We supply home-care and hire firms whose customers must have their knees bent and straightened daily for weeks after surgery.
Please design a powered knee rehabilitation training chair that does this at home while the patient sits relaxed.

1. Volume is 2,000 chairs a year. Aim for a factory cost of €450, without the mains adapter.
2. It carries a 135 kg sitter (1,325 N on the seat), 350 N on one armrest and 450 N rearward on the backrest.
3. It moves both knees, or either one alone, from 10° beyond straight to 150° bent: 160° of swing.
4. Each side carries a 6 kg lower leg, drives with 60 N m about its swing axis over the whole range, and withstands 190 N at the ankle support.
5. Speed is about 2.5°/s, and never above 5°/s.
6. Power comes from a 24 V, 5 A medical adapter. Draw no more than 100 W.
7. A stop button in the hand control, or a broken control lead, must halt the drives without relying on software. If power fails, the leg stays held and the patient can get free by hand.
8. With the drive stopped, a helper can ease the shin at least 15° either way.
9. Where powered parts close on the frame, leave 25 mm for a finger.
10. It passes a 750 mm doorway. The seat is no higher than 620 mm at its lowest and rises by at least 110 mm, staying level.
11. It fits thighs up to 180 mm thick, and the backrest reclines by at least 25°.
12. It weighs no more than 35 kg and packs shorter without unbolting anything.
13. The maker is a metal-furniture workshop. Dies for pressing or casting metal cannot be paid for, and final assembly is done with hand tools.

---

### Slow, strong and held without power

A 6 kg leg in a cuff 370 mm from the swing axis needs 6 × 9.81 × 0.37 = 22 N m when level. The 190 N at that reach makes 70 N m. Yet 60 N m at 2.5°/s is only 2.6 W. The drive therefore needs force and self-locking, not power.

### Where the leg swings

An axis level with the sitter's knee needs uprights beside the thighs, where the patient gets on. I put it under the seat's front edge, 490 mm up and 27 mm behind the front post's axis. The real knee lies roughly 100 mm ahead and 125 mm above, so the ankle cuff must slide as the leg turns.

The cuff gets 125 mm of slot. One strapping over the full range would need about 300 mm, but 175 mm more at the lower end would put the slot's end below the floor with the leg hanging. One strapping thus covers only part of the range, which stays open with the buyer (check 3): each session's two ends are taught with the leg strapped in.

### Drive and frame options

| Option | At the brief's limits | Result |
|---|---|---|
| One push rod and a cross shaft | One leg alone needs a 60 N m clutch on each side | Rejected |
| Gearmotor on each knee axis | Only 37 mm between beam and inner brace bar for a self-locking 60 N m gearbox | Rejected |
| Push rod for each leg | 2,700 N, self-locking to 6,000 N, lies under the seat | Chosen |
| Two front legs | Must stand outside the braces, with a second telescope | Rejected |
| One post and a central beam | Leaves both calves' paths free | Chosen |
| Aluminium frame | Lighter, but dearer tube and welding; steel meets the mass limit | Rejected on cost |

### A crank that swings 160°

The rod's pin lies 137 mm from the knee axis. The rod works between 390.8 and 660.2 mm, within its own 385 to 665 mm. Near the ends its lever falls to 23 mm, where 2,000 N would give 46 N m, not 60. The rod therefore pushes 2,700 N, which gives 62.

A 30 mm lever would need a crank of about 173 mm and some 340 mm of stroke. The longer closed rod would then have to be anchored under or behind the rear cross, not ahead of it. I keep the shorter rod and make up for its short lever with thrust.

In mid-range the same rod could give 2,700 × 0.137, about 370 N m. The controller limits current to hold 60 N m, and a second chip cuts the motors at 70. Rod speed is 6 mm/s in the middle and 1 mm/s at the ends, about 2.5°/s at both.

The inner bars meet the knee plate 3° past either end, before the crank's dead centres: with a nose at the bent end, with their own edge at the straight one. The last 3° are little more than 1 mm of rod stroke, so a Hall sensor reads the brace angle on the knee axis itself.

### Beam, rear cross and arched arms

The beam is 40 × 40 × 2 mm tube. The sitter at mid-span gives 1,325 × 0.631 / 4 = 209 N m, or 59 MPa. Each rod passes up to 56 mm from the rear cross's centre and at 2,700 N twists it with 151 N m. Both together add 85 MPa to the beam, or 126 MPa at the 4,000 N of check 4, before local peaks at the joints. One rod alone is worse, as it also bends the beam sideways with 2,700 × 0.127 = 343 N m: about 140 MPa in all, or 207 MPa at 4,000 N. Worst are two rods loaded opposite ways, with one leg stretched and the other bent: their twists cancel in the beam, but the sideways bending doubles to 686 N m, about 194 MPa, or 287 MPa at 4,000 N. Two collars carry each rod's twist into the beam, and with the lugs and end caps they keep the cross square.

The armrest outriggers cross above the rods. Each is arched over its barrel, which leaves 25 mm for a finger. The arch is the weak section: 350 × 0.159 = 56 N m gives about 105 MPa with its saddle and strap, so it is S355.

### Locking the shin, freeing the ankle

A pawl locks each lower bar to its upper bar in a single notch, so one sensor angle describes the whole leg. With both pawls drawn, the shin swings 20° either way between steel ears. Tongue and notch taper by 7° and seat without play.

The cuff runs on acetal rollers. Felt washers keep the empty cuff where it was left.

### Fitting the sitter

- **Height:** front holes at 42 mm and rear holes at 46 mm along a 25° leg rise almost equally, 126 against 125 mm over three steps.
- **Back:** rails, stays and links form a four-bar linkage. Four pin positions recline it from 2° to about 30°. The 450 N load puts about 900 N on each stay pin, or 38 MPa in the 3 mm quadrant.
- **Thighs:** two padded shells under one belt can rise by 100 mm.
- **Packing:** the rear legs fold 100° forward, bringing their floor bar from 902 to 344 mm behind the post.

### Pieces and how they are made

At 2,000 a year, sawn tube and laser-cut plate need only jigs. Moulds are kept for plastic and foam shapes.

| Pieces | Material | Process and its demand |
|---|---|---|
| Posts, legs, stays, arms | S235 tube | Sawn, drilled; straight cuts, coped only at the floor bars |
| Beam, rear cross, outriggers | S355 tube | Sawn; outriggers milled |
| Lugs, quadrants, hinge plates, links | S235 plate | Laser; flat profiles |
| Collars, seat-frame plates, brace bars | S355 plate | Laser; lower bars and belt plate also bent |
| Disc axles | Free-cutting steel | Turned, tapped |
| Shells, drums, shin plates, boxes | ABS | Injection moulded; draft, even walls |
| Cuff shells | Aluminium 5052 | Laser, bent |
| Cushions | Plywood, foam, leatherette | Routed, moulded, wrapped |

Steel weldments are powder-coated. Knee and rod-pin bores are reamed after welding, so distortion does not spoil their line.

Push rods, sensors, bushes, ring pins, buckles and connectors are bought. The 6 mm rod pins see up to 4,000 / (2 × 28.3) = 71 MPa in shear.

### Leads and stopping

Leads run in clips under the beam, with slack at each rod's rear eye. The box sockets have 4, 7, 5, 2 and 6 pins, so no plug fits another's place. The stop button's break contact opens the motor relay's coil circuit directly, and a broken lead does the same. After a power cut the rods hold, and the patient opens the belt buckle and ankle straps.

### Assembly and service

1. Weld, ream and coat the frames; press in bushes and plugs.
2. Fit rear legs and feet with bolts and ring pins.
3. Screw on the seat, then fit the backrest with its stays and links, then the control box.
4. Build each brace on the bench with its cuff and rod, hang it on two shoulder screws and pin the rod to the frame. Then fit sensors, armrests, thigh shells and belt.
5. Set the sensors against the steel stops, then test force limit and stop. Repeat the setting whenever a magnet nut has been undone.

### Check against the brief

1. **Cost:** not costed, so €450 isn't shown. Steel tube, laser-cut plate and bought push rods serve it, but parts, moulds and labour must be added up.
2. **Loads:** seat and back met by calculation, the beam with 59 + 287 = 346 of its 355 MPa, which leaves hardly any margin, but the local peak at the collars' tails, with one or both rods under the held load of check 4, is to be worked out and tested. The armrest is met in bending; its load also twists the arch, most at the pad's front end, and that is to be tested.
3. **Range:** the brace makes 160° and either leg moves alone. The knee target is missed: I estimate the calf meets seat board and knee plate at about 120° of bend. The controller and limit switches, still set for the full 160°, must end the drive's bend short of that contact, at an angle to be tested with thick calves. Will the buyer accept somewhat less than 120°, with the ankle strapped anew on the way?
4. **Torque:** 60 N m met in mid-range. At the ends the rod gives 2,700 × 0.023 = 62 N m at 2 A; friction in the pivots may use up the 2 N m to spare, so 60 N m at both ends is to be tested; if it falls short, the rod needs more thrust. The 190 N at the slot's far end makes 70 N m, and the level leg's own 22 N m brings it to 92. A rod that locks to 4,000 N would hold just that (4,000 × 0.023), with no margin; this one locks itself to 6,000 N, or 138 N m, 1.5 times the load. The held load is still missed in the frame: rear cross, beam and joints must be worked out for the 4,000 N that it puts on a rod, 4,000 × 0.056 = 224 N m of twist from each, and 4,000 × 0.127 = 508 N m of sideways bending from one alone, or twice that from two loaded opposite ways. Nor is daily use for weeks shown: the rod's duty rating and the joints' fatigue have to be worked out.
5. **Speed:** 2.5°/s set by the controller, cut-off at 5°/s; to be tested. At an end the rod's full 6 mm/s would make about 15°/s, and this cut-off acts only once the limit is passed, so it must be set lower.
6. **Power:** missed at full load; two rods at 2 A draw 96 W and the 5 V supply's 1 A adds 5 W before losses. The controller must keep the rods from drawing 2 A together; the total with electronics is to be measured.
7. **Stop and release:** the stop is met by its circuit; getting free by hand is to be tested.
8. **Easing the shin:** met, 20° either way.
9. **Finger gap:** met at the outriggers and at the front post. Each brace's middle stands 127 mm from the chair's, so the inner knobs pass the post at 26 mm, less 0.4 mm of end play; at 124 mm they would pass it at 23. Missed at the open knee pivots and their stops, and with the shin unlocked, where I estimate 8 mm both to the rod's barrel and to the control box. Closed covers must keep fingers out of the pivots and stops; their shape round the swinging bars has to be worked out. A switch on one pawl of each leg must hold the motor relay open until that pawl is home, so that an unlocked shin is never driven; its seat, and the way of its lead past the disc and the knee axis, have to be worked out too.
10. **Width and seat:** met; 648 mm wide, seat at 560 mm, rising 125 mm level.
11. **Thigh and recline:** met; 198 mm and about 28°.
12. **Mass and packing:** met on estimate. The groups add up to 31 kg (frame 8.4, legs and feet 4.8, back 3.2, cushions 4.8, arms 1.5, braces 4.2, rods 2.6, rest 1.5). The legs fold on pins.
13. **Workshop:** met; no metal dies, hand-tool assembly.

The model that follows has neither the pivot covers nor the pawl switches, and its frame is not yet worked out for the held load. I won't release it until all three and the other changes and sums above are done, the tests above are passed and the buyer has accepted the smaller bend and the fresh strapping.

design.py (build123d, millimetres) builds the pieces and their assembly, and ends with product, the parts list, where each made piece names the folder of its shop programs. Its other words: bodies: what moves as one, the first standing still; joins: how the copies of a body hold; joints: a tree, each at 0 in the pose drawn; stops: copies that meet at the end of a range; loops: pins that close a linkage; springs: their two ends; cables: drawn only; order: each copy with the way it comes from, and how far; show: about six seconds of the product at work; carries: the load of its use; yearly: how many are made in a year; spec: the ratings, loads, sizes and flows of such a product; drives: what moves each axis; tools: tool points with their payload. Part 1 of 3:

FILE: design.py
"""Powered knee rehabilitation chair: two leg braces, each swung by a push rod of its own.

x runs across the seat (+x is the sitter's left), y from the front post to the rear, z up.
Points in the side view are (y, z); a lean is the angle of a tube's top toward the front.
"""

from collections import namedtuple
from functools import cache
from math import asin, atan2, cos, degrees, dist, hypot, radians, sin, tan

from build123d import *


# foot, head: bevels of the two cuts; mitre: the head's slant the other way; across, through: heights of the pin holes along x and along y
Tube = namedtuple("Tube", "w h wall length foot head mitre across through", defaults=(0, 0, 0, (), ()))
SIDES = (1, -1)
UP, DOWN = (Align.CENTER, Align.CENTER, Align.MIN), (Align.CENTER, Align.CENTER, Align.MAX)


def along(point, lean, up, rear=0):
    """The side-view point that lies up along, and behind, a leaning line through point."""
    a = radians(lean)
    return point[0] - up * sin(a) + rear * cos(a), point[1] + up * cos(a) + rear * sin(a)


def polar(r, angle, centre=(0, 0)):
    return centre[0] + r * cos(radians(angle)), centre[1] + r * sin(radians(angle))


def heading(a, b):
    return degrees(atan2(b[1] - a[1], b[0] - a[0]))


# Stock and holes
TUBE_R = 3  # corner radius of all square tube
SHEET_T, THIN, LUG_T, PLATE_T = 2, 3, 4, 5  # steel plate
PIN_HOLE = 8.3  # for pins of 8, with room for the powder coat
CLEAR_M3, CLEAR_M4, CLEAR_M5, CLEAR_M6, CLEAR_M8 = 3.2, 4.5, 5.5, 6.6, 8.5
SHIM, CHEEK_PLAY, PACKER_T = 1, 1, 2  # plastic washers on each side of a folding tube, and the room that a welded spacing needs beside them
WASHER_T = 1.6
DOWEL_D, DOWEL_SEAT, STOP_SLOT = 6, 5.97, 6.8  # m6 dowels in holes reamed under size
WEB_T = 1.5  # webbing
DRAFT, ROOT_R = 1, 0.6

# Floor bars
BAR_D, BAR_WALL, CAP_D, CAP_L, CAP_END = 42, 1.2, 47, 31, 4
BAR_Z = CAP_D / 2
FRONT_BAR_L, REAR_BAR_L = 364, 454
REAR_FOOT = (902, BAR_Z)

# Seat frame
FRAME_TOP = 505
POST, BEAM_W, RAIL_W = 45, 40, 30
BEAM_Z, RAIL_Z = FRAME_TOP - BEAM_W / 2, FRAME_TOP - RAIL_W / 2
LEG_X, LEG_W, LEG_DEEP = 167, 40, 30
FOLD, STUB_LEAN, LOCK_AT = (714, 366), 40, 24  # the rear legs' folding axis, and their lock pin above it
STUB_UP, STUB_DOWN = (FRAME_TOP - BEAM_W - FOLD[1]) / cos(radians(STUB_LEAN)), 22.5
CROSS_Y = along(FOLD, STUB_LEAN, STUB_UP)[0]
STUB = Tube(LEG_W, LEG_DEEP, 1.5, STUB_UP + STUB_DOWN, head=-STUB_LEAN, across=[STUB_DOWN + LOCK_AT])
POST_PLAY = 1  # between the nested tubes; the welding jig clamps the inner post against the head's rear wall
BEAM_FRONT = (POST - POST_PLAY) / 2
BEAM = Tube(BEAM_W, BEAM_W, 2, CROSS_Y - BEAM_W / 2 - BEAM_FRONT)
REAR_CROSS = Tube(BEAM_W, BEAM_W, 2, 2 * LEG_X + LEG_W)
# Two collars from the beam, the push rods' lugs and two end caps keep the rear cross square under their twist
COLLAR_RIM, COLLAR_TAIL, LUG_RIM, CROSS_FIT, WELD_VENT = 11, 30, 7, BEAM_W + 0.3, 4
POST_HEAD = Tube(POST, POST, 2, 68)
INNER_POST_Z, FOOT_POST_Z = 95, BAR_Z + 8
POST_PIN_Z, POST_PITCH, POST_HOLES = 168, 42, 5
INNER_POST = Tube(40, 40, 1.2, 380, through=[POST_PIN_Z - INNER_POST_Z])
FOOT_POST = Tube(POST, POST, 2, 342, through=[POST_PIN_Z - FOOT_POST_Z + k * POST_PITCH for k in range(POST_HOLES)])
KNEE_PLATE_FRONT, KNEE_PLATE_REAR = 11, [(191, 42), (146, 84), (104, 84), (76, 72)]  # deep at the post, and no wider than its lugs beside the outer bars
CALF_R, CALF_BAY = 51, 43  # a bay in the plate's front behind each calf, and the y that it reaches
SEAT_PLATE, REAR_PLATE_Y = (300, 44, 24), 420
FRONT_SCREW, REAR_SCREW_X = (88, 58), 135  # seat screws
LEAD_CLIP, SENSOR_CLIP, CLIP_T, CLIP_REACH = (520, 12), (135, 5), 1.2, 14  # y and bore of the cable clips under the beam
TAPPING_PILOT = 3.4  # for ST4.2 screws in the beam's wall

# Armrests
ARM_X, OUTRIGGER_Y, ARM_KINK, ARM_LEAN = 286, 296, (437, 534), 42
OUTRIGGER = Tube(RAIL_W, RAIL_W, 1.5, ARM_X - BEAM_W / 2, head=-45)
# Each outrigger is arched over its push rod, which stays a finger's 25 mm away even at the steel stops; a saddle closes the arch and a strap doubles its crown
ARCH_R, ARCH_Z, ARCH_STRAP = 42, 455, (104, 22)
LEFT_SIDE_ARM, RIGHT_SIDE_ARM = [Tube(RAIL_W, RAIL_W, 1.5, ARM_KINK[0] - OUTRIGGER_Y, foot=-45, mitre=-45 * s, through=[49, 116]) for s in SIDES]
RISER = Tube(RAIL_W, RAIL_W, 1.5, ARM_KINK[1] - RAIL_Z, foot=-45, head=ARM_LEAN / 2)
ARM_PIN_AT, ARM_PITCH, ARM_HOLES = 92, 25, 3
SOCKET = Tube(RAIL_W, RAIL_W, 2, 110, foot=-ARM_LEAN / 2, across=[ARM_PIN_AT])
PAD_Z, PAD, PAD_END, PAD_CROWN = 738, (76, 232), 23, 33
ARM_START, ARM_TOP = 10, (PAD_Z - LUG_T - ARM_KINK[1]) / cos(radians(ARM_LEAN))
ARM_TUBE = Tube(25, 25, 1.2, ARM_TOP - ARM_START, head=-ARM_LEAN, across=[ARM_PIN_AT - ARM_START - k * ARM_PITCH for k in range(ARM_HOLES)])
PAD_Y = along(ARM_KINK, ARM_LEAN, ARM_TOP)[0]
ARM_PLATE, ARM_INSERT, ARM_SCREWS = (52, 96), (50, 180), (36, 76)

# Rear legs
LEG_LEAN, LEG_START, SEAM = 25, 32, 10
KINK_ANGLE = STUB_LEAN - LEG_LEAN
KINK_UP = ((FOLD[0] - REAR_FOOT[0]) * cos(radians(STUB_LEAN)) + (FOLD[1] - REAR_FOOT[1]) * sin(radians(STUB_LEAN))) / sin(radians(KINK_ANGLE))
KINK = along(REAR_FOOT, LEG_LEAN, KINK_UP)
LEG_PIN_AT, LEG_PITCH, LEG_HOLES, INNER_LEG_START = 127, 46, 4, 17.5
LEG = Tube(LEG_W, LEG_DEEP, 2, KINK_UP - LEG_START, head=KINK_ANGLE / 2, across=[LEG_PIN_AT - LEG_START])
ELBOW = Tube(LEG_W, LEG_DEEP, 1.5, dist(KINK, FOLD) - STUB_DOWN - SEAM, foot=-KINK_ANGLE / 2)
RUNG, RUNG_AT = Tube(25, 25, 1.2, 2 * LEG_X - LEG_W), 241
INNER_LEG = Tube(35, 25, 1.2, 268, across=[LEG_PIN_AT - INNER_LEG_START + k * LEG_PITCH for k in range(LEG_HOLES)])
FOLD_ANGLE, STOP_TOP = 100, 44
STOP_FOOT = (LEG_DEEP / 2 - (LEG_DEEP / 2 + LUG_T) * cos(radians(FOLD_ANGLE))) / sin(radians(FOLD_ANGLE))  # meets the stub when folded
HINGE_X = LEG_W / 2 + PACKER_T
SLEEVE_D, SLEEVE_HOLE, SLEEVE_L = 12, 12.3, 2 * HINGE_X - 0.3  # the folding bolt tightens on a sleeve that turns in the stub and carries the washers

# Backrest: with the stays and links a four-bar linkage
BACK_X, BACK_PIVOT, BACK_LEAN, BACK_LINK_AT = 120, (547, 532), -2, 553
STAY_PIVOT, STAY_LEAN, STAY_LINK_AT = (CROSS_Y, 530), -5, 371
TUBE_UNDER, TUBE_OVER = 16, 24  # a tube's length beyond its bolts
STAY_PIN_R, STAY_STOP_R, STAY_PITCH, STAY_HOLES = 62, 36, 12, 4
BACK_RAIL = Tube(RAIL_W, RAIL_W, 1.2, TUBE_UNDER + BACK_LINK_AT + TUBE_OVER, across=[TUBE_UNDER + z for z in (0, BACK_LINK_AT)])
STAY = Tube(RAIL_W, RAIL_W, 1.2, TUBE_UNDER + STAY_LINK_AT + TUBE_OVER, across=[TUBE_UNDER + z for z in (0, STAY_PIN_R, STAY_LINK_AT)])
STAY_TIE, STAY_TIE_AT = Tube(20, 20, 1.2, 2 * BACK_X - RAIL_W), 170
BACK_TOP, STAY_TOP = along(BACK_PIVOT, BACK_LEAN, BACK_LINK_AT), along(STAY_PIVOT, STAY_LEAN, STAY_LINK_AT)
LINK_W, LINK_X, CHEEK_X = 28, RAIL_W / 2 + SHIM + 0.1, RAIL_W / 2 + SHIM + CHEEK_PLAY
RECLINE = STAY_PITCH * (STAY_HOLES - 1)
BACK_TIE, BACK_TIE_AT, BACK_SCREW_X = (2 * BACK_X + RAIL_W - 6, 25), (110, 490), 85

# Cushions: the left half of each outline, its corner radius, its height over the board's underside
BOARD_T, COVER_T, COVER_WRAP, CUSHION_EDGE = 9, 1, 13, 11
SEAT_Z, SEAT_H, SEAT_FRONT = FRAME_TOP + PLATE_T, 50, -25
SEAT_OUTLINE, SEAT_CORNER = [(201, SEAT_FRONT), (228, 492)], 28
SEAT_NOSE_R, SEAT_NOSE_L = 260, 100  # the front falls away under the knees
# The board ends well inside the cushion, but for a tongue over the post: a calf, or a finger on a brace's bar, meets foam first
BOARD_FRONT = KNEE_PLATE_FRONT - COVER_T - COVER_WRAP
BOARD_OUTLINE, BOARD_CORNER = [(34, BOARD_FRONT), (34, CALF_BAY - 5), (164, CALF_BAY - 5), (164, 200), (205, 245), (215, 479)], 16
BACK_OUTLINE, BACK_CORNER, BACK_H = [(170, 28), (172, 230), (140, 650)], 36, 45
FOAM_CORE, FOAM_CORE_DEEP, FOAM_CORE_PITCH, FOAM_CORES = 42, 22, 52, (5, 11)  # the back's foam is cored from behind

# Thigh shells and belt
SHELL_X, SHELL_Z, SHELL_R, SHELL_T, SHELL_DRAFT = 108, 570, 98, 3, 3
SHELL_FOOT = SEAT_Z + SEAT_H - SHELL_Z
SHELL_TOP_L, SHELL_FOOT_L, SHELL_CORNER = 276, 230, 64
CREST, CREST_H, CREST_EDGE, CREST_DRAFT = (110, 200), 105, 4, 8
VENT, VENT_X, VENT_PITCH = (5, 28), 88, 122
LINER_T, LINER_INSET = 7, 6
BELT_Y, BELT_W, BELT_SLOT = 154, 50, (52, 7)
KEEPER_X, KEEPER, KEEPER_GAP = 38, (10, 60, 5), 2.4  # two moulded bridges on each crest, under which the belt slides
# The belt's slack between the shells and its tail let both shells rise by 100, for thighs up to 198 thick
SLACK_R, SLACK_Z, TAIL_ANGLE = 8, 572, 28
BELT_PLATE_W, UPSTAND_X, UPSTAND_H, UPSTAND_R = 40, 216, 26, 6  # the plate under the seat, bent up at both ends
ANCHOR_X, ANCHOR_Z, ANCHOR_SCREW = UPSTAND_X + LUG_T, 523, 13  # anchor and buckle are screwed to the upstands
ANCHOR_W, ANCHOR_NECK, ANCHOR_BAR = 68, 8, (20, 27)  # the belt turns round a bar between these heights over the screws
LATCH, TONGUE_IN, TONGUE_W = (60, 25, 11), 4, 14

# Leg braces; widths count from a brace's middle
BRACE_X, KNEE, BRACE_LEAN = 127, (27, 490), 12  # so far out, the inner knobs pass the front post with a finger's 25 mm to spare
EXTEND, FLEX = 105, 55
BRACE_IN = 65
BRACE_OUT = BRACE_IN + PLATE_T
BUSH_BORE, BUSH_D, BUSH_FLANGE, KNEE_PLAY, KNEE_SHOULDER = 10, 12, 1, 0.4, 12.2
KNEE_LUG_OUT = BRACE_IN - KNEE_PLAY - BUSH_FLANGE
OVERRUN, NOSE_Y, NOSE_R = 3, 25, 5  # so far past either end of its range the inner bar meets the knee plate
# The brace's angle is read on its own axis: a nut clamps the inner bar against its screw's shoulder, and carries a magnet in front of a Hall sensor
# The nut comes tight with the magnet's poles at any angle, so the sensor reads a full turn and takes its zero once it is fitted
INNER_SHOULDER, INNER_BORE = 8, 8.1
MAGNET, MAGNET_NUT, MAGNET_SEAT, AIR_GAP = (10, 3), (13, 15), 10.1, 2
SENSOR_D, SENSOR_H, SENSOR_FLANGE, SENSOR_SCREWS, SENSOR_CORD, SENSOR_OUTLET = 26, 8, 2.5, 34, 2.5, 17
YOKE_X = BRACE_X - BRACE_OUT - MAGNET_NUT[1] - AIR_GAP - SENSOR_H  # one yoke under the beam carries both sensors
YOKE_Y, YOKE_W, YOKE_ARM, YOKE_SCREW_X = 62, 20, 18, 10
UPPER_L, UPPER_R, UPPER_FLARE, DISC_R = 160, 13, (112, 33), 36
DISC = along(KNEE, BRACE_LEAN, -UPPER_L)
BRACE_TIE, BRACE_TIE_AT = Tube(30, 20, 2, 2 * BRACE_IN), (101, -1)
NECK_LEAN = -9
# The shin locks in one notch only, so the upper bar's angle is the shin's. Unlocked, it swings between two ears and eases the leg; it can then lag the drive but not lead it
SHIN_SWING, NOTCH_R, NOTCH_W, NOTCH_TAPER, EAR_R = 20, 30, 7.2, 7, 40.5
NECK_TURN = NECK_LEAN - BRACE_LEAN
DIAL_T, DIAL_TOP, TICK_R, TICKS, TICK_PITCH, ENGRAVE = 0.8, 68, (13, 22), 9, 30, 0.3
DRUM_R, DRUM_H, DRUM_WALL, DRUM_STEP, PEG_D, PEG_R = 37, 20, 2.5, (1, 13), 4, 24
RELIEF_DEEP, RELIEF_ANGLE, RELIEF_DRAFT = 1.5, SHIN_SWING + 8, 5  # the drum's rim stands back from the pawl over its whole swing, whatever the lower bar's end play
AXLE_D, AXLE_HEAD, AXLE_EDGE, AXLE_TAP, AXLE_DRILLED = 14, (22, 7), 4, 15, 20
AXLE_SHANK, AXLE_L = AXLE_D - 0.05, DRUM_H + LUG_T + 0.5
AXLE_KEY, AXLE_SOCKET, AXLE_PILOT = 5, 4, (5.1, 5)  # a hexagon key holds the axle while its screw is tightened
LOWER_HEAD_R, LOWER_HEAD_TOP, NECK_W, KNOB_AT, KNOB_SEAT_R = 30, 17, 44, 68, 24  # the neck is broad, as the shin's whole moment twists its joggle
JOGGLE_R, JOGGLE_FROM, JOGGLE_TO = 7.5, 33, 52.5  # the inside radius of the joggle's two bends, and its ends below the disc's axis
SHANK_ROOT, SHANK_ANGLE, SHANK_L, SHANK_W, SLOT_FROM = (KNOB_AT, 18), 17, 159, 30, 34
PAWL_W, PAWL_TIP, PAWL_TAIL, PAWL_TRAVEL, PAWL_PLAY = 12, NOTCH_R + 1.2, KNOB_AT + 12, 6, 0.3
GUIDE_R, GUIDE_T, GUIDE_END = 22, 6, PAWL_TAIL + PAWL_TRAVEL
SPRING_D, SPRING_WIRE, SPRING_COILS, SPRING_L, SPRING_FREE = 5, 0.5, 7, 13, 17  # 4 N with the pawl home, 10 N drawn
KNOB_D, KNOB_H, KNOB_COLLAR, KNOB_STUD = 28, 5, (8, GUIDE_T + SHEET_T - PLATE_T + 0.3), 4.5

# Ankle cuffs
CUFF_AT, CUFF_LEAN = 108, -10
CUFF_ALONG, CUFF_AHEAD = polar(CUFF_AT, SHANK_ANGLE, SHANK_ROOT)
CUFF = along(DISC, NECK_LEAN, -CUFF_ALONG, -CUFF_AHEAD)
CUFF_T, CUFF_H, CUFF_RISE, CUFF_BACK, CUFF_FRONT, CUFF_R, CUFF_LINER_T = 2, 92, 8, 29, 16, 18, 8
CUFF_GAP, CUFF_SWIVEL = 2.2, 30
LINER_RIM = 6  # the shell ends so far under its liner's top, and swivels clear of the joggles at the slots' upper end
CUFF_OUT = BRACE_IN - LUG_T - CUFF_GAP
ROLLER_D, ROLLER_FLANGE, ROLLER_SLOT, STANDOFF = 10, (18, CUFF_GAP), 10.5, (7.1, 10)  # the cuff rolls and swivels in the slots as the leg takes it along
CUFF_WASHER_D, FELT_T = 15, 2  # the screws seat on the standoffs; felt under their washers drags with about 6 N, so that the empty cuff (2 N) stays where it was left
CUFF_CORNER, SHIN_CORNER, SHIN_RIM = 8, 12, 2
SHIN_Y, SHIN_T, SHIN_FLAT, SHIN_WING, SHIN_ANGLE, SHIN_H, SHIN_R, SHIN_PAD_T = -34, 3, 18, 17, 22, 80, 14, 5
STRAP_W, STRAP_LAP, STRAP_SLOT_X, STRAP_SLOT = 30, WEB_T + 0.1, 30, (8, 32)
BUCKLE, BUCKLE_BASE, BUCKLE_SCREW_Z, BUCKLE_TAP = (34, 44, 12), 1.5, 18.6, 9
BUCKLE_BAR_X, BUCKLE_BAR_D, BUCKLE_CAM_X, SUNK_HEAD = -6, 3, 14, 6.8

# Push rods
ROD_LUG_AT, ACTUATOR = (135, 22), (550, 434)  # the front pin along and behind the upper bar; the rear pin
ROD_PIN = along(KNEE, BRACE_LEAN, -ROD_LUG_AT[0], ROD_LUG_AT[1])
ACTUATOR_L, ACTUATOR_LEAN = dist(ACTUATOR, ROD_PIN), (heading(ACTUATOR, ROD_PIN) - 90) % 360
CLOSED_L, STROKE, ROD_D, EYE_HOLE, BARREL_D = 385, 280, 20, 6.05, 33  # at each end 5 mm of stroke take up the frame's error and give
MOTOR_OFF, MOTOR_D, MOTOR_L, GEARBOX = 38, 35, 160, (20, 55)
FORK_IN, FORK_BORE, FORK_PIN_L = ROD_D / 2 + 0.6, 6, 30
FORK_OUT = FORK_IN + LUG_T
LUG_WINDOW, LUG_WINDOW_AT = (36, 18), (33, 18)  # in the rear forks

# Control box: it hangs under the beam, between the two push rods
BOX, BOX_Y, BOX_WALL, BOX_R, LID_T = (90, 164, 32), 325, 2, 6, 1
BOX_Z = FRAME_TOP - BEAM_W - LID_T - BOX[2]
BOX_SCREWS = [(0, s * 64) for s in SIDES]
SOCKET_Z, SOCKET_HOLE = 18, 12.2
SOCKETS = [(12.5, 1), (-12.5, 1), (-32, 1), (32, 1), (-22, -1)]  # x and wall (1 is the rear) for left drive, right drive, handset, supply and knee sensors
PCB_T, PCB_CORNER, DRIVER, DRIVER_Z, DRIVER_HOLES = 1.6, 3, (82, 114), 6.5, (70, 80)
INSERT_D, INSERT_L, INSERT_BOSS, INSERT_HOLE = 4, 4, 7.6, 5  # heat-set inserts M3
LEAD_HEADERS, HEADER_H = [(10.5, 52), (-15.5, 52), (-29, 18)], 7  # on the driver board: left drive, right drive, handset
SUPPLY_HEADER, SENSOR_HEADER = (29, 13), (-30, -52)

# Handset; it lies on the floor at the end of its lead
HANDSET, HANDSET_AT, HANDSET_R, HANDSET_WALL = (90, 106, 33), (500, 760), 10, 2
HANDSET_SEAM, FACE, FACE_R, FACE_T = 24, (80, 96), 6, 1.5
KEY_D, KEY_LINE, KEY_X, KEY_ROWS, TOUCH_SPRING_D = 16, 0.6, 25, (9, -14, -37), 11
KEYS = [(s * KEY_X, y) for y in KEY_ROWS for s in SIDES] + [(0, KEY_ROWS[2])]
DISPLAY, DISPLAYS = (16, 14, 8), [(0, y) for y in KEY_ROWS[:2]]
KEYBOARD, KEYBOARD_Z = (78, 88), HANDSET[2] - DISPLAY[2] - PCB_T
HANDSET_SCREWS = [(s * x, y) for x, y in ((32, 37), (12.5, -26)) for s in SIDES]
CORD_D, CORD_HOLE, CORD_HEADER, BUZZER = 4.5, (10, 9), (0, -25), (-20, -2)
STOP_Z, STOP_HOLE, STOP_HEADER, STOP_TRAVEL = 13, 16.2, (26, -3), 2.5  # a red stop button in the handset's top edge
INLET_AT = (110, 1030)  # the supply lead ends on the floor behind the chair


# ---------------------------------------------------------------- shapes that several pieces share


def tube(t):
    """Square tube along z, sawn and drilled."""
    with BuildPart() as piece:
        with BuildSketch(Plane.XY.offset(-t.h)):
            RectangleRounded(t.w, t.h, TUBE_R)
            RectangleRounded(t.w - 2 * t.wall, t.h - 2 * t.wall, TUBE_R - t.wall, mode=Mode.SUBTRACT)
        extrude(amount=t.length + 2 * t.h)
        split(bisect_by=Plane((0, 0, 0), z_dir=(0, -tan(radians(t.foot)), 1)), keep=Keep.TOP)
        split(bisect_by=Plane((0, 0, t.length), z_dir=(-tan(radians(t.mitre)), -tan(radians(t.head)), 1)), keep=Keep.BOTTOM)
        for heights, turn in ((t.across, (0, 90, 0)), (t.through, (90, 0, 0))):
            for z in heights:
                with Locations((0, 0, z)):
                    Cylinder(PIN_HOLE / 2, t.w + t.h, rotation=turn, mode=Mode.SUBTRACT)
    return piece.part


def floor_bar(length):
    with BuildPart() as bar:
        with BuildSketch():
            Circle(BAR_D / 2)
            Circle(BAR_D / 2 - BAR_WALL, mode=Mode.SUBTRACT)
        extrude(amount=length)
    return bar.part


def tangents(stations, shift=0):
    """The straights of a band led round stations (x, y, r): r > 0 turns left, r < 0 right, 0 is an end. shift moves them to the right."""
    straights = []
    for (x0, y0, r0), (x1, y1, r1) in zip(stations, stations[1:]):
        a = atan2(y1 - y0, x1 - x0) - asin((r1 - r0) / hypot(x1 - x0, y1 - y0))
        straights.append([Vector(x + (r + shift) * sin(a), y - (r + shift) * cos(a)) for x, y, r in ((x0, y0, r0), (x1, y1, r1))])
    return straights


def band(stations, thickness):
    """The section of a bent strip whose middle runs round the stations."""
    faces = [tangents(stations, s * thickness / 2) for s in SIDES]
    with BuildSketch() as section:
        with BuildLine():
            for straights in faces:
                for a, b in straights:
                    Line(a, b)
                for (a, b), (c, _) in zip(straights, straights[1:]):
                    TangentArc(b, c, tangent=(b - a).normalized())
            Line(faces[0][0][0], faces[1][0][0])
            Line(faces[0][-1][1], faces[1][-1][1])
        make_face()
    return section.sketch


def strip(stations, thickness, width, corner=0):
    """A bent strip, its width along z, with the corners of its two ends rounded."""
    with BuildPart() as piece:
        extrude(band(stations, thickness), amount=width / 2, both=True)
        if corner:
            ends = [Vector(x, y, s * width / 2) for x, y, _ in (stations[0], stations[-1]) for s in SIDES]
            fillet([e for e in piece.edges() if any((e.center() - p).length < 0.01 for p in ends)], corner)
    return piece.part


def mirrored(stations):
    """Stations that run from +x to the middle, carried on to -x."""
    return stations + [(-x, y, r) for x, y, r in reversed(stations) if x]


def rounded(points, r):
    """A polygon with all corners rounded."""
    with BuildSketch() as outline:
        with BuildLine():
            FilletPolyline(*points, radius=r, close=True)
        make_face()
    return outline.sketch


def tub(size, corner, depth, edge, inset=0):
    """A drafted block with a rounded floor, hanging depth below its rim at z = 0; inset gives the room inside a wall."""
    with BuildPart() as block:
        with BuildSketch():
            RectangleRounded(size[0] - 2 * inset, size[1] - 2 * inset, corner - inset)
        extrude(amount=inset - depth, taper=DRAFT)
        fillet(block.edges().group_by(Axis.Z)[0], edge - inset)
    return block.part


def boss(d, height):
    """A drafted pillar that stands on z = 0 with a radius at its root, d across at its top."""
    root = d / 2 + height * tan(radians(DRAFT / 2 + 0.1))
    with BuildPart() as pillar:
        with BuildSketch(Plane.XZ) as section:
            Polygon((0, -0.5), (root + ROOT_R, -0.5), (root + ROOT_R, 0), (root, 0), (d / 2, height), (0, height), align=None)
            fillet(section.vertices().sort_by_distance((root, 0))[0], ROOT_R)
        revolve(axis=Axis.Z)
    return pillar.part


# ---------------------------------------------------------------- seat frame


YOKE_SCREWS = [(s * YOKE_SCREW_X, YOKE_Y) for s in SIDES]
BEAM_SCREWS = [*[(CLIP_REACH / 2, y) for y, _ in (LEAD_CLIP, SENSOR_CLIP)], *[(x, BOX_Y + y) for x, y in BOX_SCREWS], *YOKE_SCREWS]
BEAM_PILOTS = [(-x, -BEAM_W / 2, y - BEAM_FRONT) for x, y in BEAM_SCREWS]
ARCH_CUT, ARCH_DROP, ARCH_ALONG = ARCH_R + SHEET_T + 0.2, RAIL_Z - ARCH_Z, BRACE_X - BEAM_W / 2
BELT_PLATE_PATH = mirrored([(UPSTAND_X + LUG_T / 2, UPSTAND_H, 0), (UPSTAND_X - UPSTAND_R, LUG_T + UPSTAND_R, -UPSTAND_R - LUG_T / 2)])
UPSTAND_TAPS = [(s * ANCHOR_X, ANCHOR_Z - FRAME_TOP, way * ANCHOR_SCREW) for s in SIDES for way in SIDES]


def make_beam():
    with BuildPart() as beam:
        add(tube(BEAM))
        with Locations(*BEAM_PILOTS):
            Cylinder(TAPPING_PILOT / 2, 3 * BEAM.wall, rotation=(90, 0, 0), mode=Mode.SUBTRACT)  # for the tapping screws of clips, box and yoke
    return beam.part


def make_post_head():
    return tube(POST_HEAD)


def make_inner_post():
    return tube(INNER_POST)


def make_rear_cross():
    return tube(REAR_CROSS)


def make_cross_collar():  # it rings the rear cross, and its tail lies on the beam's side
    rim, tail = BEAM_W / 2 + COLLAR_RIM, -BEAM_W / 2 - COLLAR_TAIL
    with BuildPart() as collar:
        with BuildSketch():
            Polygon((rim, -rim), (rim, rim), (-BEAM_W / 2, rim), (tail, BEAM_W / 2), (tail, -BEAM_W / 2), (-BEAM_W / 2, -rim), align=None)
            fillet(vertices().filter_by_position(Axis.X, -rim, rim), COLLAR_RIM)
            fillet(vertices().group_by(Axis.X)[0], 2)
            RectangleRounded(CROSS_FIT, CROSS_FIT, TUBE_R, mode=Mode.SUBTRACT)
        extrude(amount=LUG_T)
    return collar.part


def make_cross_cap():
    with BuildPart() as cap:
        with BuildSketch():
            RectangleRounded(BEAM_W - REAR_CROSS.wall, BEAM_W - REAR_CROSS.wall, TUBE_R - REAR_CROSS.wall / 2)
            Circle(WELD_VENT / 2, mode=Mode.SUBTRACT)
        extrude(amount=SHEET_T)
    return cap.part


def make_leg_stub():
    with BuildPart() as stub:
        add(tube(STUB))
        with Locations((0, 0, STUB_DOWN)):
            Cylinder(SLEEVE_HOLE / 2, 2 * LEG_W, rotation=(0, 90, 0), mode=Mode.SUBTRACT)
    return stub.part


def outrigger(hand):
    with BuildPart() as arched:
        add(tube(OUTRIGGER))
        with Locations((hand * ARCH_DROP, 0, ARCH_ALONG)):
            Cylinder(ARCH_CUT, 2 * RAIL_W, rotation=(90, 0, 0), mode=Mode.SUBTRACT)
    return arched.part


def make_outrigger():
    return outrigger(1)


def make_right_outrigger():
    return outrigger(-1)


SADDLE_SPRING, SADDLE_LEG = 33, 4  # the arc starts so many degrees above its centre, on a straight end
SADDLE_PATH = mirrored([(*polar(SADDLE_LEG, SADDLE_SPRING - 90, polar(ARCH_R + SHEET_T / 2, SADDLE_SPRING)), 0), (0, 0, ARCH_R + SHEET_T / 2)])


def make_arch_saddle():
    return strip(SADDLE_PATH, SHEET_T, RAIL_W - OUTRIGGER.wall, TUBE_R)


def make_arch_strap():
    with BuildPart() as strap:
        with BuildSketch():
            SlotOverall(*ARCH_STRAP)
        extrude(amount=PLATE_T)
    return strap.part


def make_left_side_arm():
    return tube(LEFT_SIDE_ARM)


def make_right_side_arm():
    return tube(RIGHT_SIDE_ARM)


def make_arm_riser():
    return tube(RISER)


def make_arm_socket():
    return tube(SOCKET)


def knee_plate_outline():
    half = [(KNEE_PLATE_REAR[0][0], KNEE_PLATE_FRONT), *KNEE_PLATE_REAR]
    with BuildSketch() as outline:
        add(rounded(half + [(-x, y) for x, y in reversed(half)], 4))
        with Locations(*[(s * BRACE_X, CALF_BAY - CALF_R) for s in SIDES]):
            Circle(CALF_R, mode=Mode.SUBTRACT)
        fillet([v for v in outline.vertices() if abs(v.Y - KNEE_PLATE_FRONT) < 0.01 and abs(abs(v.X) - BRACE_X) < CALF_R], 6)
    return outline.sketch


def make_knee_plate():
    with BuildPart() as plate:
        with BuildSketch():
            add(knee_plate_outline())
            with Locations(*[(s * FRONT_SCREW[0], FRONT_SCREW[1]) for s in SIDES]):
                Circle(CLEAR_M6 / 2, mode=Mode.SUBTRACT)
        extrude(amount=PLATE_T)
    return plate.part


def cross_plate(length, middle, end):
    """The outline of a plate that lies across the beam and narrows toward its ends."""
    half = [(BEAM_W, -middle / 2), (length / 2, -end / 2), (length / 2, end / 2), (BEAM_W, middle / 2)]
    return rounded(half + [(-x, -y) for x, y in half], 5)


def make_seat_plate():
    with BuildPart() as plate:
        with BuildSketch():
            add(cross_plate(*SEAT_PLATE))
            with GridLocations(2 * REAR_SCREW_X, 0, 2, 1):
                Circle(CLEAR_M6 / 2, mode=Mode.SUBTRACT)
        extrude(amount=PLATE_T)
    return plate.part


def make_belt_plate():
    with BuildPart() as plate:
        add(strip(BELT_PLATE_PATH, LUG_T, BELT_PLATE_W, 4))
        with Locations(*UPSTAND_TAPS):
            Cylinder(2.5, 3 * LUG_T, rotation=(0, 90, 0), mode=Mode.SUBTRACT)  # M5 for buckle and anchor
    return plate.part


def make_knee_lug():
    with BuildPart() as lug:
        with BuildSketch():
            Circle(14)
            Rectangle(28, FRAME_TOP - KNEE[1], align=(Align.CENTER, Align.MIN))
            Circle(BUSH_D / 2, mode=Mode.SUBTRACT)  # H7 seat of the flanged bush 10 x 12
        extrude(amount=PLATE_T)
    return lug.part


YOKE_DEPTH = KNEE[1] - FRAME_TOP + BEAM_W
YOKE_PATH = mirrored([(YOKE_X - SHEET_T / 2, YOKE_ARM / 2, 0), (YOKE_X - 2 * SHEET_T, SHEET_T - YOKE_DEPTH, -1.5 * SHEET_T)])
YOKE_TAPS = [(s * YOKE_X, 0, way * SENSOR_SCREWS / 2) for s in SIDES for way in SIDES]


def make_sensor_yoke():  # a U under the beam whose arms reach forward to the knee axis; y is up, z forward
    rear, nose, foot = KNEE[0] - YOKE_Y - YOKE_W / 2, SENSOR_SCREWS / 2 + 5, -YOKE_DEPTH - 10
    with BuildPart() as yoke:
        add(strip(YOKE_PATH, SHEET_T, -4 * rear))
        with BuildSketch(Plane.YZ):
            add(rounded([(foot, rear), (YOKE_ARM / 2, rear), (YOKE_ARM / 2, nose), (-YOKE_ARM / 2, nose), (-YOKE_ARM / 2, rear + YOKE_W), (foot, rear + YOKE_W)], 4))
        extrude(amount=2 * YOKE_X, both=True, mode=Mode.INTERSECT)
        with Locations(*[(x, -YOKE_DEPTH, KNEE[0] - y) for x, y in YOKE_SCREWS]):
            Cylinder(CLEAR_M4 / 2, 3 * SHEET_T, rotation=(90, 0, 0), mode=Mode.SUBTRACT)
        with Locations(*YOKE_TAPS):
            Cylinder(1.5, 3 * SHEET_T, rotation=(0, 90, 0), mode=Mode.SUBTRACT)  # M3 for the sensors
    return yoke.part


def make_actuator_lug():  # it is welded across the rear cross's front and bottom walls, which take the rod's force in their planes
    front, under = CROSS_Y - CROSS_FIT / 2 - ACTUATOR[0], BEAM_Z - CROSS_FIT / 2 - ACTUATOR[1]
    rear, top = front + BEAM_W - TUBE_R, under + BEAM_W - TUBE_R
    with BuildPart() as lug:
        with BuildSketch():
            Polygon((-12, -12), (8, -12), (rear, under - LUG_RIM), (rear, under), (front, under), (front, top), (front - LUG_RIM, top), (-12, 6), align=None)
            fillet(vertices().filter_by_position(Axis.X, -20, 20), 9)
            fillet(vertices().sort_by_distance((front, under))[0], TUBE_R)
            with Locations(LUG_WINDOW_AT):
                SlotOverall(*LUG_WINDOW, rotation=heading((0, 0), LUG_WINDOW_AT), mode=Mode.SUBTRACT)
            Circle(FORK_BORE / 2, mode=Mode.SUBTRACT)  # H7
        extrude(amount=LUG_T)
    return lug.part


BACK_PIVOT_AT = (BACK_PIVOT[0] - STAY_PIVOT[0], BACK_PIVOT[1] - STAY_PIVOT[1])
LUG_FOOT = FRAME_TOP - STAY_PIVOT[1]
LUG_NOSE = [(-30, 20), (BACK_PIVOT_AT[0] - 16, 18), (BACK_PIVOT_AT[0] - 16, -14), (-24, LUG_FOOT)]


def make_back_lug():
    with BuildPart() as lug:
        with BuildSketch():
            Polygon(*LUG_NOSE, (17, LUG_FOOT), (17, 20), align=None)
            fillet([v for v in vertices() if v.Y > LUG_FOOT + 1 and abs(v.X + 30) > 1], 12)
            with Locations((0, 0), BACK_PIVOT_AT):
                Circle(CLEAR_M8 / 2, mode=Mode.SUBTRACT)
        extrude(amount=THIN)
    return lug.part


def make_quadrant():
    first, rim = 90 + STAY_LEAN, STAY_PIN_R + 13
    with BuildPart() as quadrant:
        with BuildSketch():
            with BuildLine():
                Polyline(polar(rim, first + 12), *LUG_NOSE, (17, LUG_FOOT), polar(rim, first - RECLINE - 12))
                CenterArc((0, 0), rim, first - RECLINE - 12, RECLINE + 24)
            make_face()
            fillet([v for v in vertices() if v.Y > LUG_FOOT + 1], 8)
            with Locations((0, 0), BACK_PIVOT_AT):
                Circle(CLEAR_M8 / 2, mode=Mode.SUBTRACT)
            with Locations(*[polar(STAY_PIN_R, first - k * STAY_PITCH) for k in range(STAY_HOLES)]):
                Circle(PIN_HOLE / 2, mode=Mode.SUBTRACT)
            SlotArc(Edge.make_circle(STAY_STOP_R, start_angle=first - RECLINE, end_angle=first), STOP_SLOT, mode=Mode.SUBTRACT)
        extrude(amount=THIN)
    return quadrant.part


def belt_end(neck, length):
    """The outline of a slotted plate that the belt turns round, with a neck that reaches length below the screws."""
    low, high = ANCHOR_BAR
    with BuildSketch() as outline:
        with Locations((0, (ANCHOR_NECK + high) / 2)):
            RectangleRounded(ANCHOR_W, high - ANCHOR_NECK, 6)
        with Locations((0, (high - length) / 2)):
            RectangleRounded(neck, high + length, 4)
        fillet([v for v in outline.vertices() if dist((abs(v.X), v.Y), (neck / 2, ANCHOR_NECK)) < 0.01], 1)
        with Locations((0, low - BELT_SLOT[1] / 2)):
            RectangleRounded(*BELT_SLOT, 1.5, mode=Mode.SUBTRACT)
    return outline.sketch


def make_belt_anchor():
    with BuildPart() as anchor:
        with BuildSketch():
            add(belt_end(BELT_PLATE_W + 4, ANCHOR_NECK))
            with GridLocations(2 * ANCHOR_SCREW, 0, 2, 1):
                Circle(CLEAR_M5 / 2, mode=Mode.SUBTRACT)
        extrude(amount=THIN)
    return anchor.part


# ---------------------------------------------------------------- feet and rear legs


def make_foot_post():
    with BuildPart() as post:
        add(tube(FOOT_POST))
        with Locations((0, 0, BAR_Z - FOOT_POST_Z)):
            Cylinder(BAR_D / 2, 2 * POST, rotation=(0, 90, 0), mode=Mode.SUBTRACT)  # cope for the floor bar
    return post.part


def make_front_bar():
    return floor_bar(FRONT_BAR_L)


def make_rear_bar():
    return floor_bar(REAR_BAR_L)


def make_inner_leg():
    with BuildPart() as leg:
        add(tube(INNER_LEG))
        with Locations((0, 0, -INNER_LEG_START)):
            Cylinder(BAR_D / 2, 2 * LEG_W, rotation=(0, 90, 0), mode=Mode.SUBTRACT)  # cope for the floor bar
    return leg.part


def make_rear_leg():
    return tube(LEG)


def make_leg_elbow():
    return tube(ELBOW)


def make_rung():
    return tube(RUNG)


def hinge_outline():
    with BuildSketch() as outline:
        Polygon((-14, 20), (-3, STOP_TOP), (LEG_DEEP / 2, STOP_TOP), (LEG_DEEP / 2, 12), (27, -45), (3, -127), (-14, -122), (-10, -96), (-10, -36), (-14, -14), align=None)
        fillet([v for v in vertices() if v.Y < STOP_TOP - 1], 5)
    return outline.sketch


def make_hinge_plate():
    with BuildPart() as plate:
        with BuildSketch():
            add(hinge_outline())
            with Locations((0, 0), (0, LOCK_AT)):
                Circle(CLEAR_M8 / 2, mode=Mode.SUBTRACT)
        extrude(amount=THIN)
    return plate.part


def make_lock_plate():  # the outer right hinge plate: its ear takes the lock pin when the legs are folded
    folded = polar(LOCK_AT, 90 + FOLD_ANGLE)
    with BuildPart() as plate:
        add(make_hinge_plate())
        with BuildSketch():
            SlotCenterPoint((folded[0] * 0.75, folded[1]), folded, 22)
            with Locations(folded):
                Circle(CLEAR_M8 / 2, mode=Mode.SUBTRACT)
            Circle(CLEAR_M8 / 2, mode=Mode.SUBTRACT)
        extrude(amount=THIN)
        fillet([e for e in plate.edges().filter_by(Axis.Z) if abs(abs(e.center().Y - folded[1]) - 11) < 0.01 and -15 < e.center().X < 0], 4)
    return plate.part


def make_hinge_packer():  # sets the plate off the leg, so that the stub has room between the two
    with BuildPart() as packer:
        with BuildSketch():
            add(hinge_outline())
            with Locations((0, -STUB_DOWN - SEAM - 5)):
                Rectangle(LEG_DEEP - 2 * TUBE_R, 100, align=(Align.CENTER, Align.MAX), mode=Mode.INTERSECT)
        extrude(amount=PACKER_T)
    return packer.part


def make_hinge_stop():
    with BuildPart() as stop:
        with BuildSketch():
            RectangleRounded(2 * (HINGE_X + THIN), STOP_TOP - STOP_FOOT, 2)
        extrude(amount=LUG_T)
    return stop.part


# ---------------------------------------------------------------- backrest frame


def make_back_rail():
    return tube(BACK_RAIL)


def make_back_tie():
    with BuildPart() as tie:
        with BuildSketch():
            RectangleRounded(*BACK_TIE, 5)
            with GridLocations(2 * BACK_SCREW_X, 0, 2, 1):
                Circle(CLEAR_M6 / 2, mode=Mode.SUBTRACT)
        extrude(amount=THIN)
    return tie.part


def make_stay():
    with BuildPart() as stay:
        add(tube(STAY))
        with Locations((0, 0, TUBE_UNDER + STAY_STOP_R)):
            Cylinder(DOWEL_SEAT / 2, 2 * RAIL_W, rotation=(0, 90, 0), mode=Mode.SUBTRACT)  # for the stop pin
    return stay.part


def make_stay_tie():
    return tube(STAY_TIE)


def make_back_link():
    length = dist(STAY_TOP, BACK_TOP)
    with BuildPart() as link:
        with BuildSketch():
            SlotCenterPoint((length / 2, 0), (0, 0), LINK_W)
            with Locations((0, 0), (length, 0)):
                Circle(PIN_HOLE / 2, mode=Mode.SUBTRACT)
        extrude(amount=SHEET_T)
    return link.part


# ---------------------------------------------------------------- cushions

SEAT_SCREWS = [(s * x, y) for x, y in (FRONT_SCREW, (REAR_SCREW_X, REAR_PLATE_Y)) for s in SIDES]
BACK_SCREWS = [(s * BACK_SCREW_X, y) for y in BACK_TIE_AT for s in SIDES]
TEE_NUT_HOLE = 8


def cushion_plan(half, corner, inset):
    with BuildSketch() as plan:
        add(rounded(half + [(-x, y) for x, y in reversed(half)], corner))
        if inset:
            offset(amount=-inset)
    return plan.sketch


@cache
def seat_body(inset, bottom):
    with BuildPart() as body:
        with BuildSketch(Plane.XY.offset(bottom)):
            add(cushion_plan(SEAT_OUTLINE, SEAT_CORNER, inset))
        extrude(amount=SEAT_H - inset - bottom)
        with BuildSketch(Plane.YZ):
            with Locations((SEAT_FRONT + SEAT_NOSE_L, SEAT_H - SEAT_NOSE_R)):
                Rectangle(2 * SEAT_NOSE_L, SEAT_NOSE_R + 10, align=(Align.MAX, Align.MIN))
                Circle(SEAT_NOSE_R - inset, mode=Mode.SUBTRACT)
        extrude(amount=2 * SEAT_OUTLINE[0][0], both=True, mode=Mode.SUBTRACT)
        rim = [e for e in body.edges() if e.bounding_box().min.Z > SEAT_H / 2 and abs(e.center().Y - SEAT_FRONT - SEAT_NOSE_L) > 0.1]
        fillet(rim, CUSHION_EDGE - inset)
    return body.part


@cache
def back_body(inset, bottom):
    with BuildPart() as body:
        with BuildSketch(Plane.XY.offset(bottom)):
            add(cushion_plan(BACK_OUTLINE, BACK_CORNER, inset))
        extrude(amount=BACK_H - inset - bottom)
        fillet(body.edges().group_by(Axis.Z)[-1], CUSHION_EDGE - inset)
    return body.part


def seat_board_plan():
    return cushion_plan(BOARD_OUTLINE, BOARD_CORNER, 0)


def seat_opening():
    """What the cover leaves bare underneath: the board's middle and the knee plate's seat."""
    with BuildSketch() as opening:
        add(knee_plate_outline())
        offset(amount=COVER_T)
        add(cushion_plan(BOARD_OUTLINE, BOARD_CORNER, COVER_WRAP))
    return opening.sketch


def back_opening():
    return cushion_plan(BACK_OUTLINE, BACK_CORNER, COVER_T + COVER_WRAP)


def make_seat_board():
    with BuildPart() as board:
        with BuildSketch():
            add(seat_board_plan())
            with Locations(*SEAT_SCREWS):
                Circle(TEE_NUT_HOLE / 2, mode=Mode.SUBTRACT)
        extrude(amount=BOARD_T)
    return board.part


def make_seat_foam():  # it reaches down round the board's edge
    with BuildPart() as foam:
        add(seat_body(COVER_T, 0))
        extrude(seat_board_plan(), amount=BOARD_T, dir=(0, 0, 1), mode=Mode.SUBTRACT)
    return foam.part


def make_seat_cover():
    with BuildPart() as cover:
        add(seat_body(0, -COVER_T))
        add(seat_body(COVER_T, 0), mode=Mode.SUBTRACT)
        extrude(seat_opening(), amount=COVER_T, dir=(0, 0, -1), mode=Mode.SUBTRACT)
    return cover.part


def make_back_board():
    with BuildPart() as board:
        with BuildSketch():
            add(cushion_plan(BACK_OUTLINE, BACK_CORNER, COVER_T))
            with Locations(*BACK_SCREWS):
                Circle(TEE_NUT_HOLE / 2, mode=Mode.SUBTRACT)
        extrude(amount=BOARD_T)
    return board.part


def make_back_foam():
    with BuildPart() as foam:
        add(back_body(COVER_T, BOARD_T))
        with BuildSketch(Plane.XY.offset(BOARD_T)):
            with Locations((0, (BACK_OUTLINE[0][1] + BACK_OUTLINE[-1][1]) / 2)):
                with GridLocations(FOAM_CORE_PITCH, FOAM_CORE_PITCH, *FOAM_CORES):
                    RectangleRounded(FOAM_CORE, FOAM_CORE, 6)
        extrude(amount=FOAM_CORE_DEEP, taper=SHELL_DRAFT, mode=Mode.SUBTRACT)
    return foam.part


def make_back_cover():
    with BuildPart() as cover:
        add(back_body(0, -COVER_T))
        add(back_body(COVER_T, 0), mode=Mode.SUBTRACT)
        extrude(back_opening(), amount=COVER_T, dir=(0, 0, -1), mode=Mode.SUBTRACT)
    return cover.part


# ---------------------------------------------------------------- armrests


def make_arm_tube():
    return tube(ARM_TUBE)


def arm_sheet(size, hole):
    with BuildPart() as plate:
        with BuildSketch():
            RectangleRounded(*size, 8)
            with GridLocations(*ARM_SCREWS, 2, 2):
                Circle(hole / 2, mode=Mode.SUBTRACT)
        extrude(amount=LUG_T)
    return plate.part


def make_arm_plate():
    return arm_sheet(ARM_PLATE, CLEAR_M4)


def make_arm_insert():
    return arm_sheet(ARM_INSERT, 4)  # M4


def arm_pad_body():
    with BuildPart() as pad:
        with BuildSketch():
            RectangleRounded(*PAD, 9)
        extrude(amount=PAD_CROWN + 1, taper=DRAFT)
        with BuildSketch(Plane.YZ):
            with BuildLine():
                end = PAD[1] / 2 + 1
                ThreePointArc((-end, PAD_END), (0, PAD_CROWN), (end, PAD_END))
                Polyline((end, PAD_END), (end, 0), (-end, 0), (-end, PAD_END))
            make_face()
        extrude(amount=PAD[0], both=True, mode=Mode.INTERSECT)
        fillet([e for e in pad.edges() if e.bounding_box().min.Z > PAD_END / 2], 4)
    return pad.part


def make_arm_pad():
    with BuildPart() as pad:
        add(arm_pad_body())
        with BuildSketch():
            RectangleRounded(*ARM_INSERT, 8)
        extrude(amount=LUG_T, mode=Mode.SUBTRACT)
        with GridLocations(*ARM_SCREWS, 2, 2):
            Cylinder(2, LUG_T + 2, align=UP, mode=Mode.SUBTRACT)  # room for the screws' tips
    return pad.part

# ---------------------------------------------------------------- thigh shells and belt


def arch(r, foot=SHELL_FOOT - 10):
    """A solid arch along y, its sides drafted down to foot."""
    x, z = polar(r, SHELL_DRAFT)
    toe = x + (z - foot) * tan(radians(SHELL_DRAFT))
    with BuildPart() as vault:
        with BuildSketch(Plane.XZ):
            with BuildLine():
                ThreePointArc((x, z), (0, r), (-x, z))
                Polyline((-x, z), (-toe, foot), (toe, foot), (x, z))
            make_face()
        extrude(amount=SHELL_TOP_L / 2 + 20, both=True)
    return vault.part


def crest(inset):
    """The oval, flat-topped rise that the belt presses on."""
    with BuildPart() as rise:
        for down in (40, 0):
            with BuildSketch(Plane.XY.offset(CREST_H - inset - down)):
                Ellipse(*[size / 2 - inset + down * tan(radians(CREST_DRAFT)) for size in CREST])
        loft()
        fillet(rise.edges().group_by(Axis.Z)[-1], CREST_EDGE - inset)
    return rise.part


def keepers(length, height):
    """The two blocks on the crest that become the belt's bridges; shorter and lower, the ways under them."""
    with BuildPart() as blocks:
        with BuildSketch(Plane.XY.offset(CREST_H - SHELL_T - 1)):
            with GridLocations(2 * KEEPER_X, 0, 2, 1):
                Rectangle(KEEPER[0], length)
        extrude(amount=SHELL_T + 1 + height, taper=SHELL_DRAFT)
    return blocks.part


def shell_trim(inset):
    """The shell's outline as seen from the side."""
    top, foot = SHELL_TOP_L / 2 - inset, SHELL_FOOT_L / 2 - inset
    with BuildPart() as trim:
        with BuildSketch(Plane.YZ) as outline:
            Polygon((-foot, SHELL_FOOT + inset), (foot, SHELL_FOOT + inset), (top, CREST_H + KEEPER[2] + 1), (-top, CREST_H + KEEPER[2] + 1), align=None)
            fillet(outline.vertices().group_by(Axis.Y)[0], SHELL_CORNER - inset)
        extrude(amount=SHELL_R + 10, both=True)
    return trim.part


def thigh_shell_body():
    with BuildPart() as body:
        add(arch(SHELL_R))
        add(crest(0))
        add(keepers(*KEEPER[1:]))
    return body.part


def make_thigh_shell():
    with BuildPart() as shell:
        add(thigh_shell_body())
        add(arch(SHELL_R - SHELL_T), mode=Mode.SUBTRACT)
        add(crest(SHELL_T), mode=Mode.SUBTRACT)
        add(shell_trim(0), mode=Mode.INTERSECT)
        with BuildSketch(Plane.XY.offset(60)):
            with GridLocations(2 * VENT_X, VENT_PITCH, 2, 2):
                RectangleRounded(*VENT, 1.5)
        extrude(amount=-40, taper=-DRAFT, mode=Mode.SUBTRACT)
        add(keepers(BELT_W + 1.4, KEEPER_GAP), mode=Mode.SUBTRACT)
    return shell.part


def make_thigh_liner():
    with BuildPart() as liner:
        add(arch(SHELL_R - SHELL_T))
        add(arch(SHELL_R - SHELL_T - LINER_T), mode=Mode.SUBTRACT)
        add(shell_trim(LINER_INSET), mode=Mode.INTERSECT)
    return liner.part


def belt_path():
    """From its tail at the left, round the tongue's bar, over both shells with its slack between them, and round the anchor's bar, where it is box-stitched to itself."""
    lay, turn = SHELL_R + WEB_T / 2, (THIN + WEB_T) / 2
    shell, tail = (SHELL_X, SHELL_Z), lay + WEB_T + 0.3
    edge_x = CREST[0] / 2 - CREST_EDGE * tan(radians(45 - CREST_DRAFT / 2))
    edges = [(SHELL_X + s * edge_x, SHELL_Z + CREST_H - CREST_EDGE, CREST_EDGE + WEB_T / 2) for s in SIDES]

    def half(bar_x):
        end = polar(4, TAIL_ANGLE + 90, polar(tail, TAIL_ANGLE, shell))
        return [(*end, 0), (*shell, -tail), *[(bar_x + THIN / 2, ANCHOR_Z + z, -turn) for z in ANCHOR_BAR[::-1]], (*shell, lay), *edges, (*shell, lay)]

    return [*half(ANCHOR_X + TONGUE_IN), (0, SLACK_Z, -SLACK_R), *[(-x, z, r) for x, z, r in reversed(half(ANCHOR_X))]]


def make_thigh_belt():
    return strip(belt_path(), WEB_T, BELT_W)


# ---------------------------------------------------------------- leg braces


def upper_outline():
    """x runs from the knee axis to the disc, y to the rear."""
    with BuildSketch() as outline:
        Circle(UPPER_R)
        Polygon((0, -UPPER_R), (UPPER_L, -UPPER_R - 2), (UPPER_L, 22), UPPER_FLARE, (0, UPPER_R), align=None)
        with Locations((UPPER_L, 0)):
            Circle(DISC_R)
        fillet(outline.vertices().filter_by_position(Axis.X, UPPER_FLARE[0] - 1, UPPER_FLARE[0] + 1), 50)
        fillet([v for v in outline.vertices() if abs(dist((v.X, v.Y), (UPPER_L, 0)) - DISC_R) < 0.01 and v.X < UPPER_L], 8)
    return outline.sketch


def taper(r, s):
    """The point at radius r on one flank of a notch, or of the pawl's tongue; the taper seats it without play and is too slight to throw it out."""
    return r, s * (NOTCH_W / 2 + (r - DISC_R) * tan(radians(NOTCH_TAPER)))


def upper_bar(bore):
    notch = rounded([taper(NOTCH_R, -1), taper(EAR_R + 2, -1), taper(EAR_R + 2, 1), taper(NOTCH_R, 1)], 0.5)
    riding = DISC_R - PAWL_TIP
    with BuildPart() as bar:
        with BuildSketch():
            add(upper_outline())
            Circle(bore / 2, mode=Mode.SUBTRACT)
            with Locations((UPPER_L, 0)):
                for s in SIDES:  # ears that stop the pawl as it rides on the rim
                    ear = [*[(r, taper(r - riding, s)[1]) for r in (NOTCH_R, EAR_R)], (EAR_R - 1.5, s * 11), (NOTCH_R, s * 18)]
                    Polygon(*ear[::s], align=None, rotation=NECK_TURN + s * SHIN_SWING)
                Circle(PIN_HOLE / 2, mode=Mode.SUBTRACT)
                add(notch, rotation=NECK_TURN, mode=Mode.SUBTRACT)
                with PolarLocations(PEG_R, 2, NECK_TURN + 90):
                    Circle(PEG_D / 2 + 0.15, mode=Mode.SUBTRACT)  # for the drum's pegs
        extrude(amount=PLATE_T)
    return bar.part


def make_upper_bar():
    return upper_bar(BUSH_BORE)  # H8 for the shoulder screw


def make_inner_upper_bar():
    rise = FRAME_TOP - KNEE[1] - NOSE_R
    nose = polar(hypot(NOSE_Y, rise), heading((0, 0), (NOSE_Y, rise)) + 90 - BRACE_LEAN - FLEX - OVERRUN)
    with BuildPart() as bar:
        add(upper_bar(INNER_BORE))
        with Locations(nose):
            Cylinder(NOSE_R, PLATE_T, align=UP)  # stops the crank short of its dead centre
    return bar.part


def make_magnet_nut():
    flats, length = MAGNET_NUT
    with BuildPart() as nut:
        with BuildSketch():
            RegularPolygon(flats / 2, 6, major_radius=False)
            Circle(4, mode=Mode.SUBTRACT)  # M8
        extrude(amount=length)
        with Locations((0, 0, length)):
            Cylinder(MAGNET_SEAT / 2, MAGNET[1], align=DOWN, mode=Mode.SUBTRACT)
    return nut.part


def dial_ticks(hand):
    """The scale that the shin's angle is read on: each tick's two ends."""
    angles = [hand * (NECK_TURN + 180 + TICK_PITCH * (k - TICKS // 2)) for k in range(TICKS)]
    return [[polar(r, a, (UPPER_L, 0)) for r in TICK_R] for a in angles]


def dial_plate(hand):
    with BuildPart() as dial:
        with BuildSketch() as face:
            add(upper_outline())
            offset(amount=-1)
            Polygon((-20, -50), (DIAL_TOP + 20, -50), (DIAL_TOP - 16, 50), (-20, 50), align=None, mode=Mode.SUBTRACT)
            with Locations((UPPER_L, 0)):
                Circle(7.5, mode=Mode.SUBTRACT)
                with Locations(Rot(0, 0, NECK_TURN) * Pos(NOTCH_R - 4.5, 0)):
                    Rectangle(20, 80, align=(Align.MIN, Align.CENTER), mode=Mode.SUBTRACT)  # leaves the notch in view
            if hand < 0:
                mirror(face.sketch_local, about=Plane.XZ, mode=Mode.REPLACE)
        extrude(amount=DIAL_T, dir=(0, 0, 1))
        with BuildSketch(Plane.XY.offset(DIAL_T)):
            for a, b in dial_ticks(hand):
                SlotCenterPoint((Vector(a) + Vector(b)) / 2, b, KEY_LINE)
        extrude(amount=-ENGRAVE, mode=Mode.SUBTRACT)
    return dial.part


def make_left_dial():
    return dial_plate(1)


def make_right_dial():
    return dial_plate(-1)


def make_brace_tie():
    return tube(BRACE_TIE)


def make_rod_lug():
    a, b = ROD_LUG_AT
    foot, back = BRACE_TIE_AT[0] + BRACE_TIE.w / 2, BRACE_TIE_AT[1] + BRACE_TIE.h / 2
    with BuildPart() as lug:
        with BuildSketch():
            Polygon((foot - 24, back), (foot, back), (foot, back - 14), (foot + 5, back - 14), (a + 11, b - 6), (a + 11, b + 11), (a - 8, b + 11), (foot - 24, back + 5), align=None)
            fillet(vertices().filter_by_position(Axis.X, a - 10, a + 20), 8)
            with Locations(ROD_LUG_AT):
                Circle(FORK_BORE / 2, mode=Mode.SUBTRACT)  # H7
        extrude(amount=LUG_T)
    return lug.part


def drum_body(inset=0):
    step, step_z = DRUM_STEP
    with BuildPart() as body:
        for r, high in ((DRUM_R, step_z), (DRUM_R - step, DRUM_H)):
            with BuildSketch():
                Circle(r - inset)
            extrude(amount=high - inset, taper=DRAFT)
        fillet(body.edges().group_by(Axis.Z)[-1], 3 - inset)
    return body.part


def drum_relief():
    with BuildPart() as relief:
        with BuildSketch():
            Polygon(polar(NOTCH_R, -RELIEF_ANGLE), polar(2 * DRUM_R, -RELIEF_ANGLE), polar(2 * DRUM_R, RELIEF_ANGLE), polar(NOTCH_R, RELIEF_ANGLE), align=None)
        extrude(amount=RELIEF_DEEP, taper=RELIEF_DRAFT)
    return relief.part


def make_disc_drum():
    floor = DRUM_H - DRUM_WALL
    with BuildPart() as drum:
        add(drum_body())
        add(drum_body(DRUM_WALL), mode=Mode.SUBTRACT)
        add(drum_relief(), mode=Mode.SUBTRACT)
        with Locations(Location((0, 0, floor), (180, 0, 0))):  # hub, pegs and ribs
            add(boss(AXLE_D + 4.6, floor))
            with PolarLocations(PEG_R, 2, 90):
                add(boss(PEG_D - 0.2, floor + PLATE_T - 1))
        with BuildSketch(Plane.XY.offset(floor)):
            with PolarLocations((DRUM_R + AXLE_D / 2) / 2, 6, 90):
                Rectangle(DRUM_R - AXLE_D / 2 - 4, 1.5)
        extrude(amount=-floor, taper=DRAFT / 2 + 0.1)
        Cone(AXLE_D / 2 + 0.3, AXLE_D / 2 + 0.1, DRUM_H, align=UP, mode=Mode.SUBTRACT)
    return drum.part
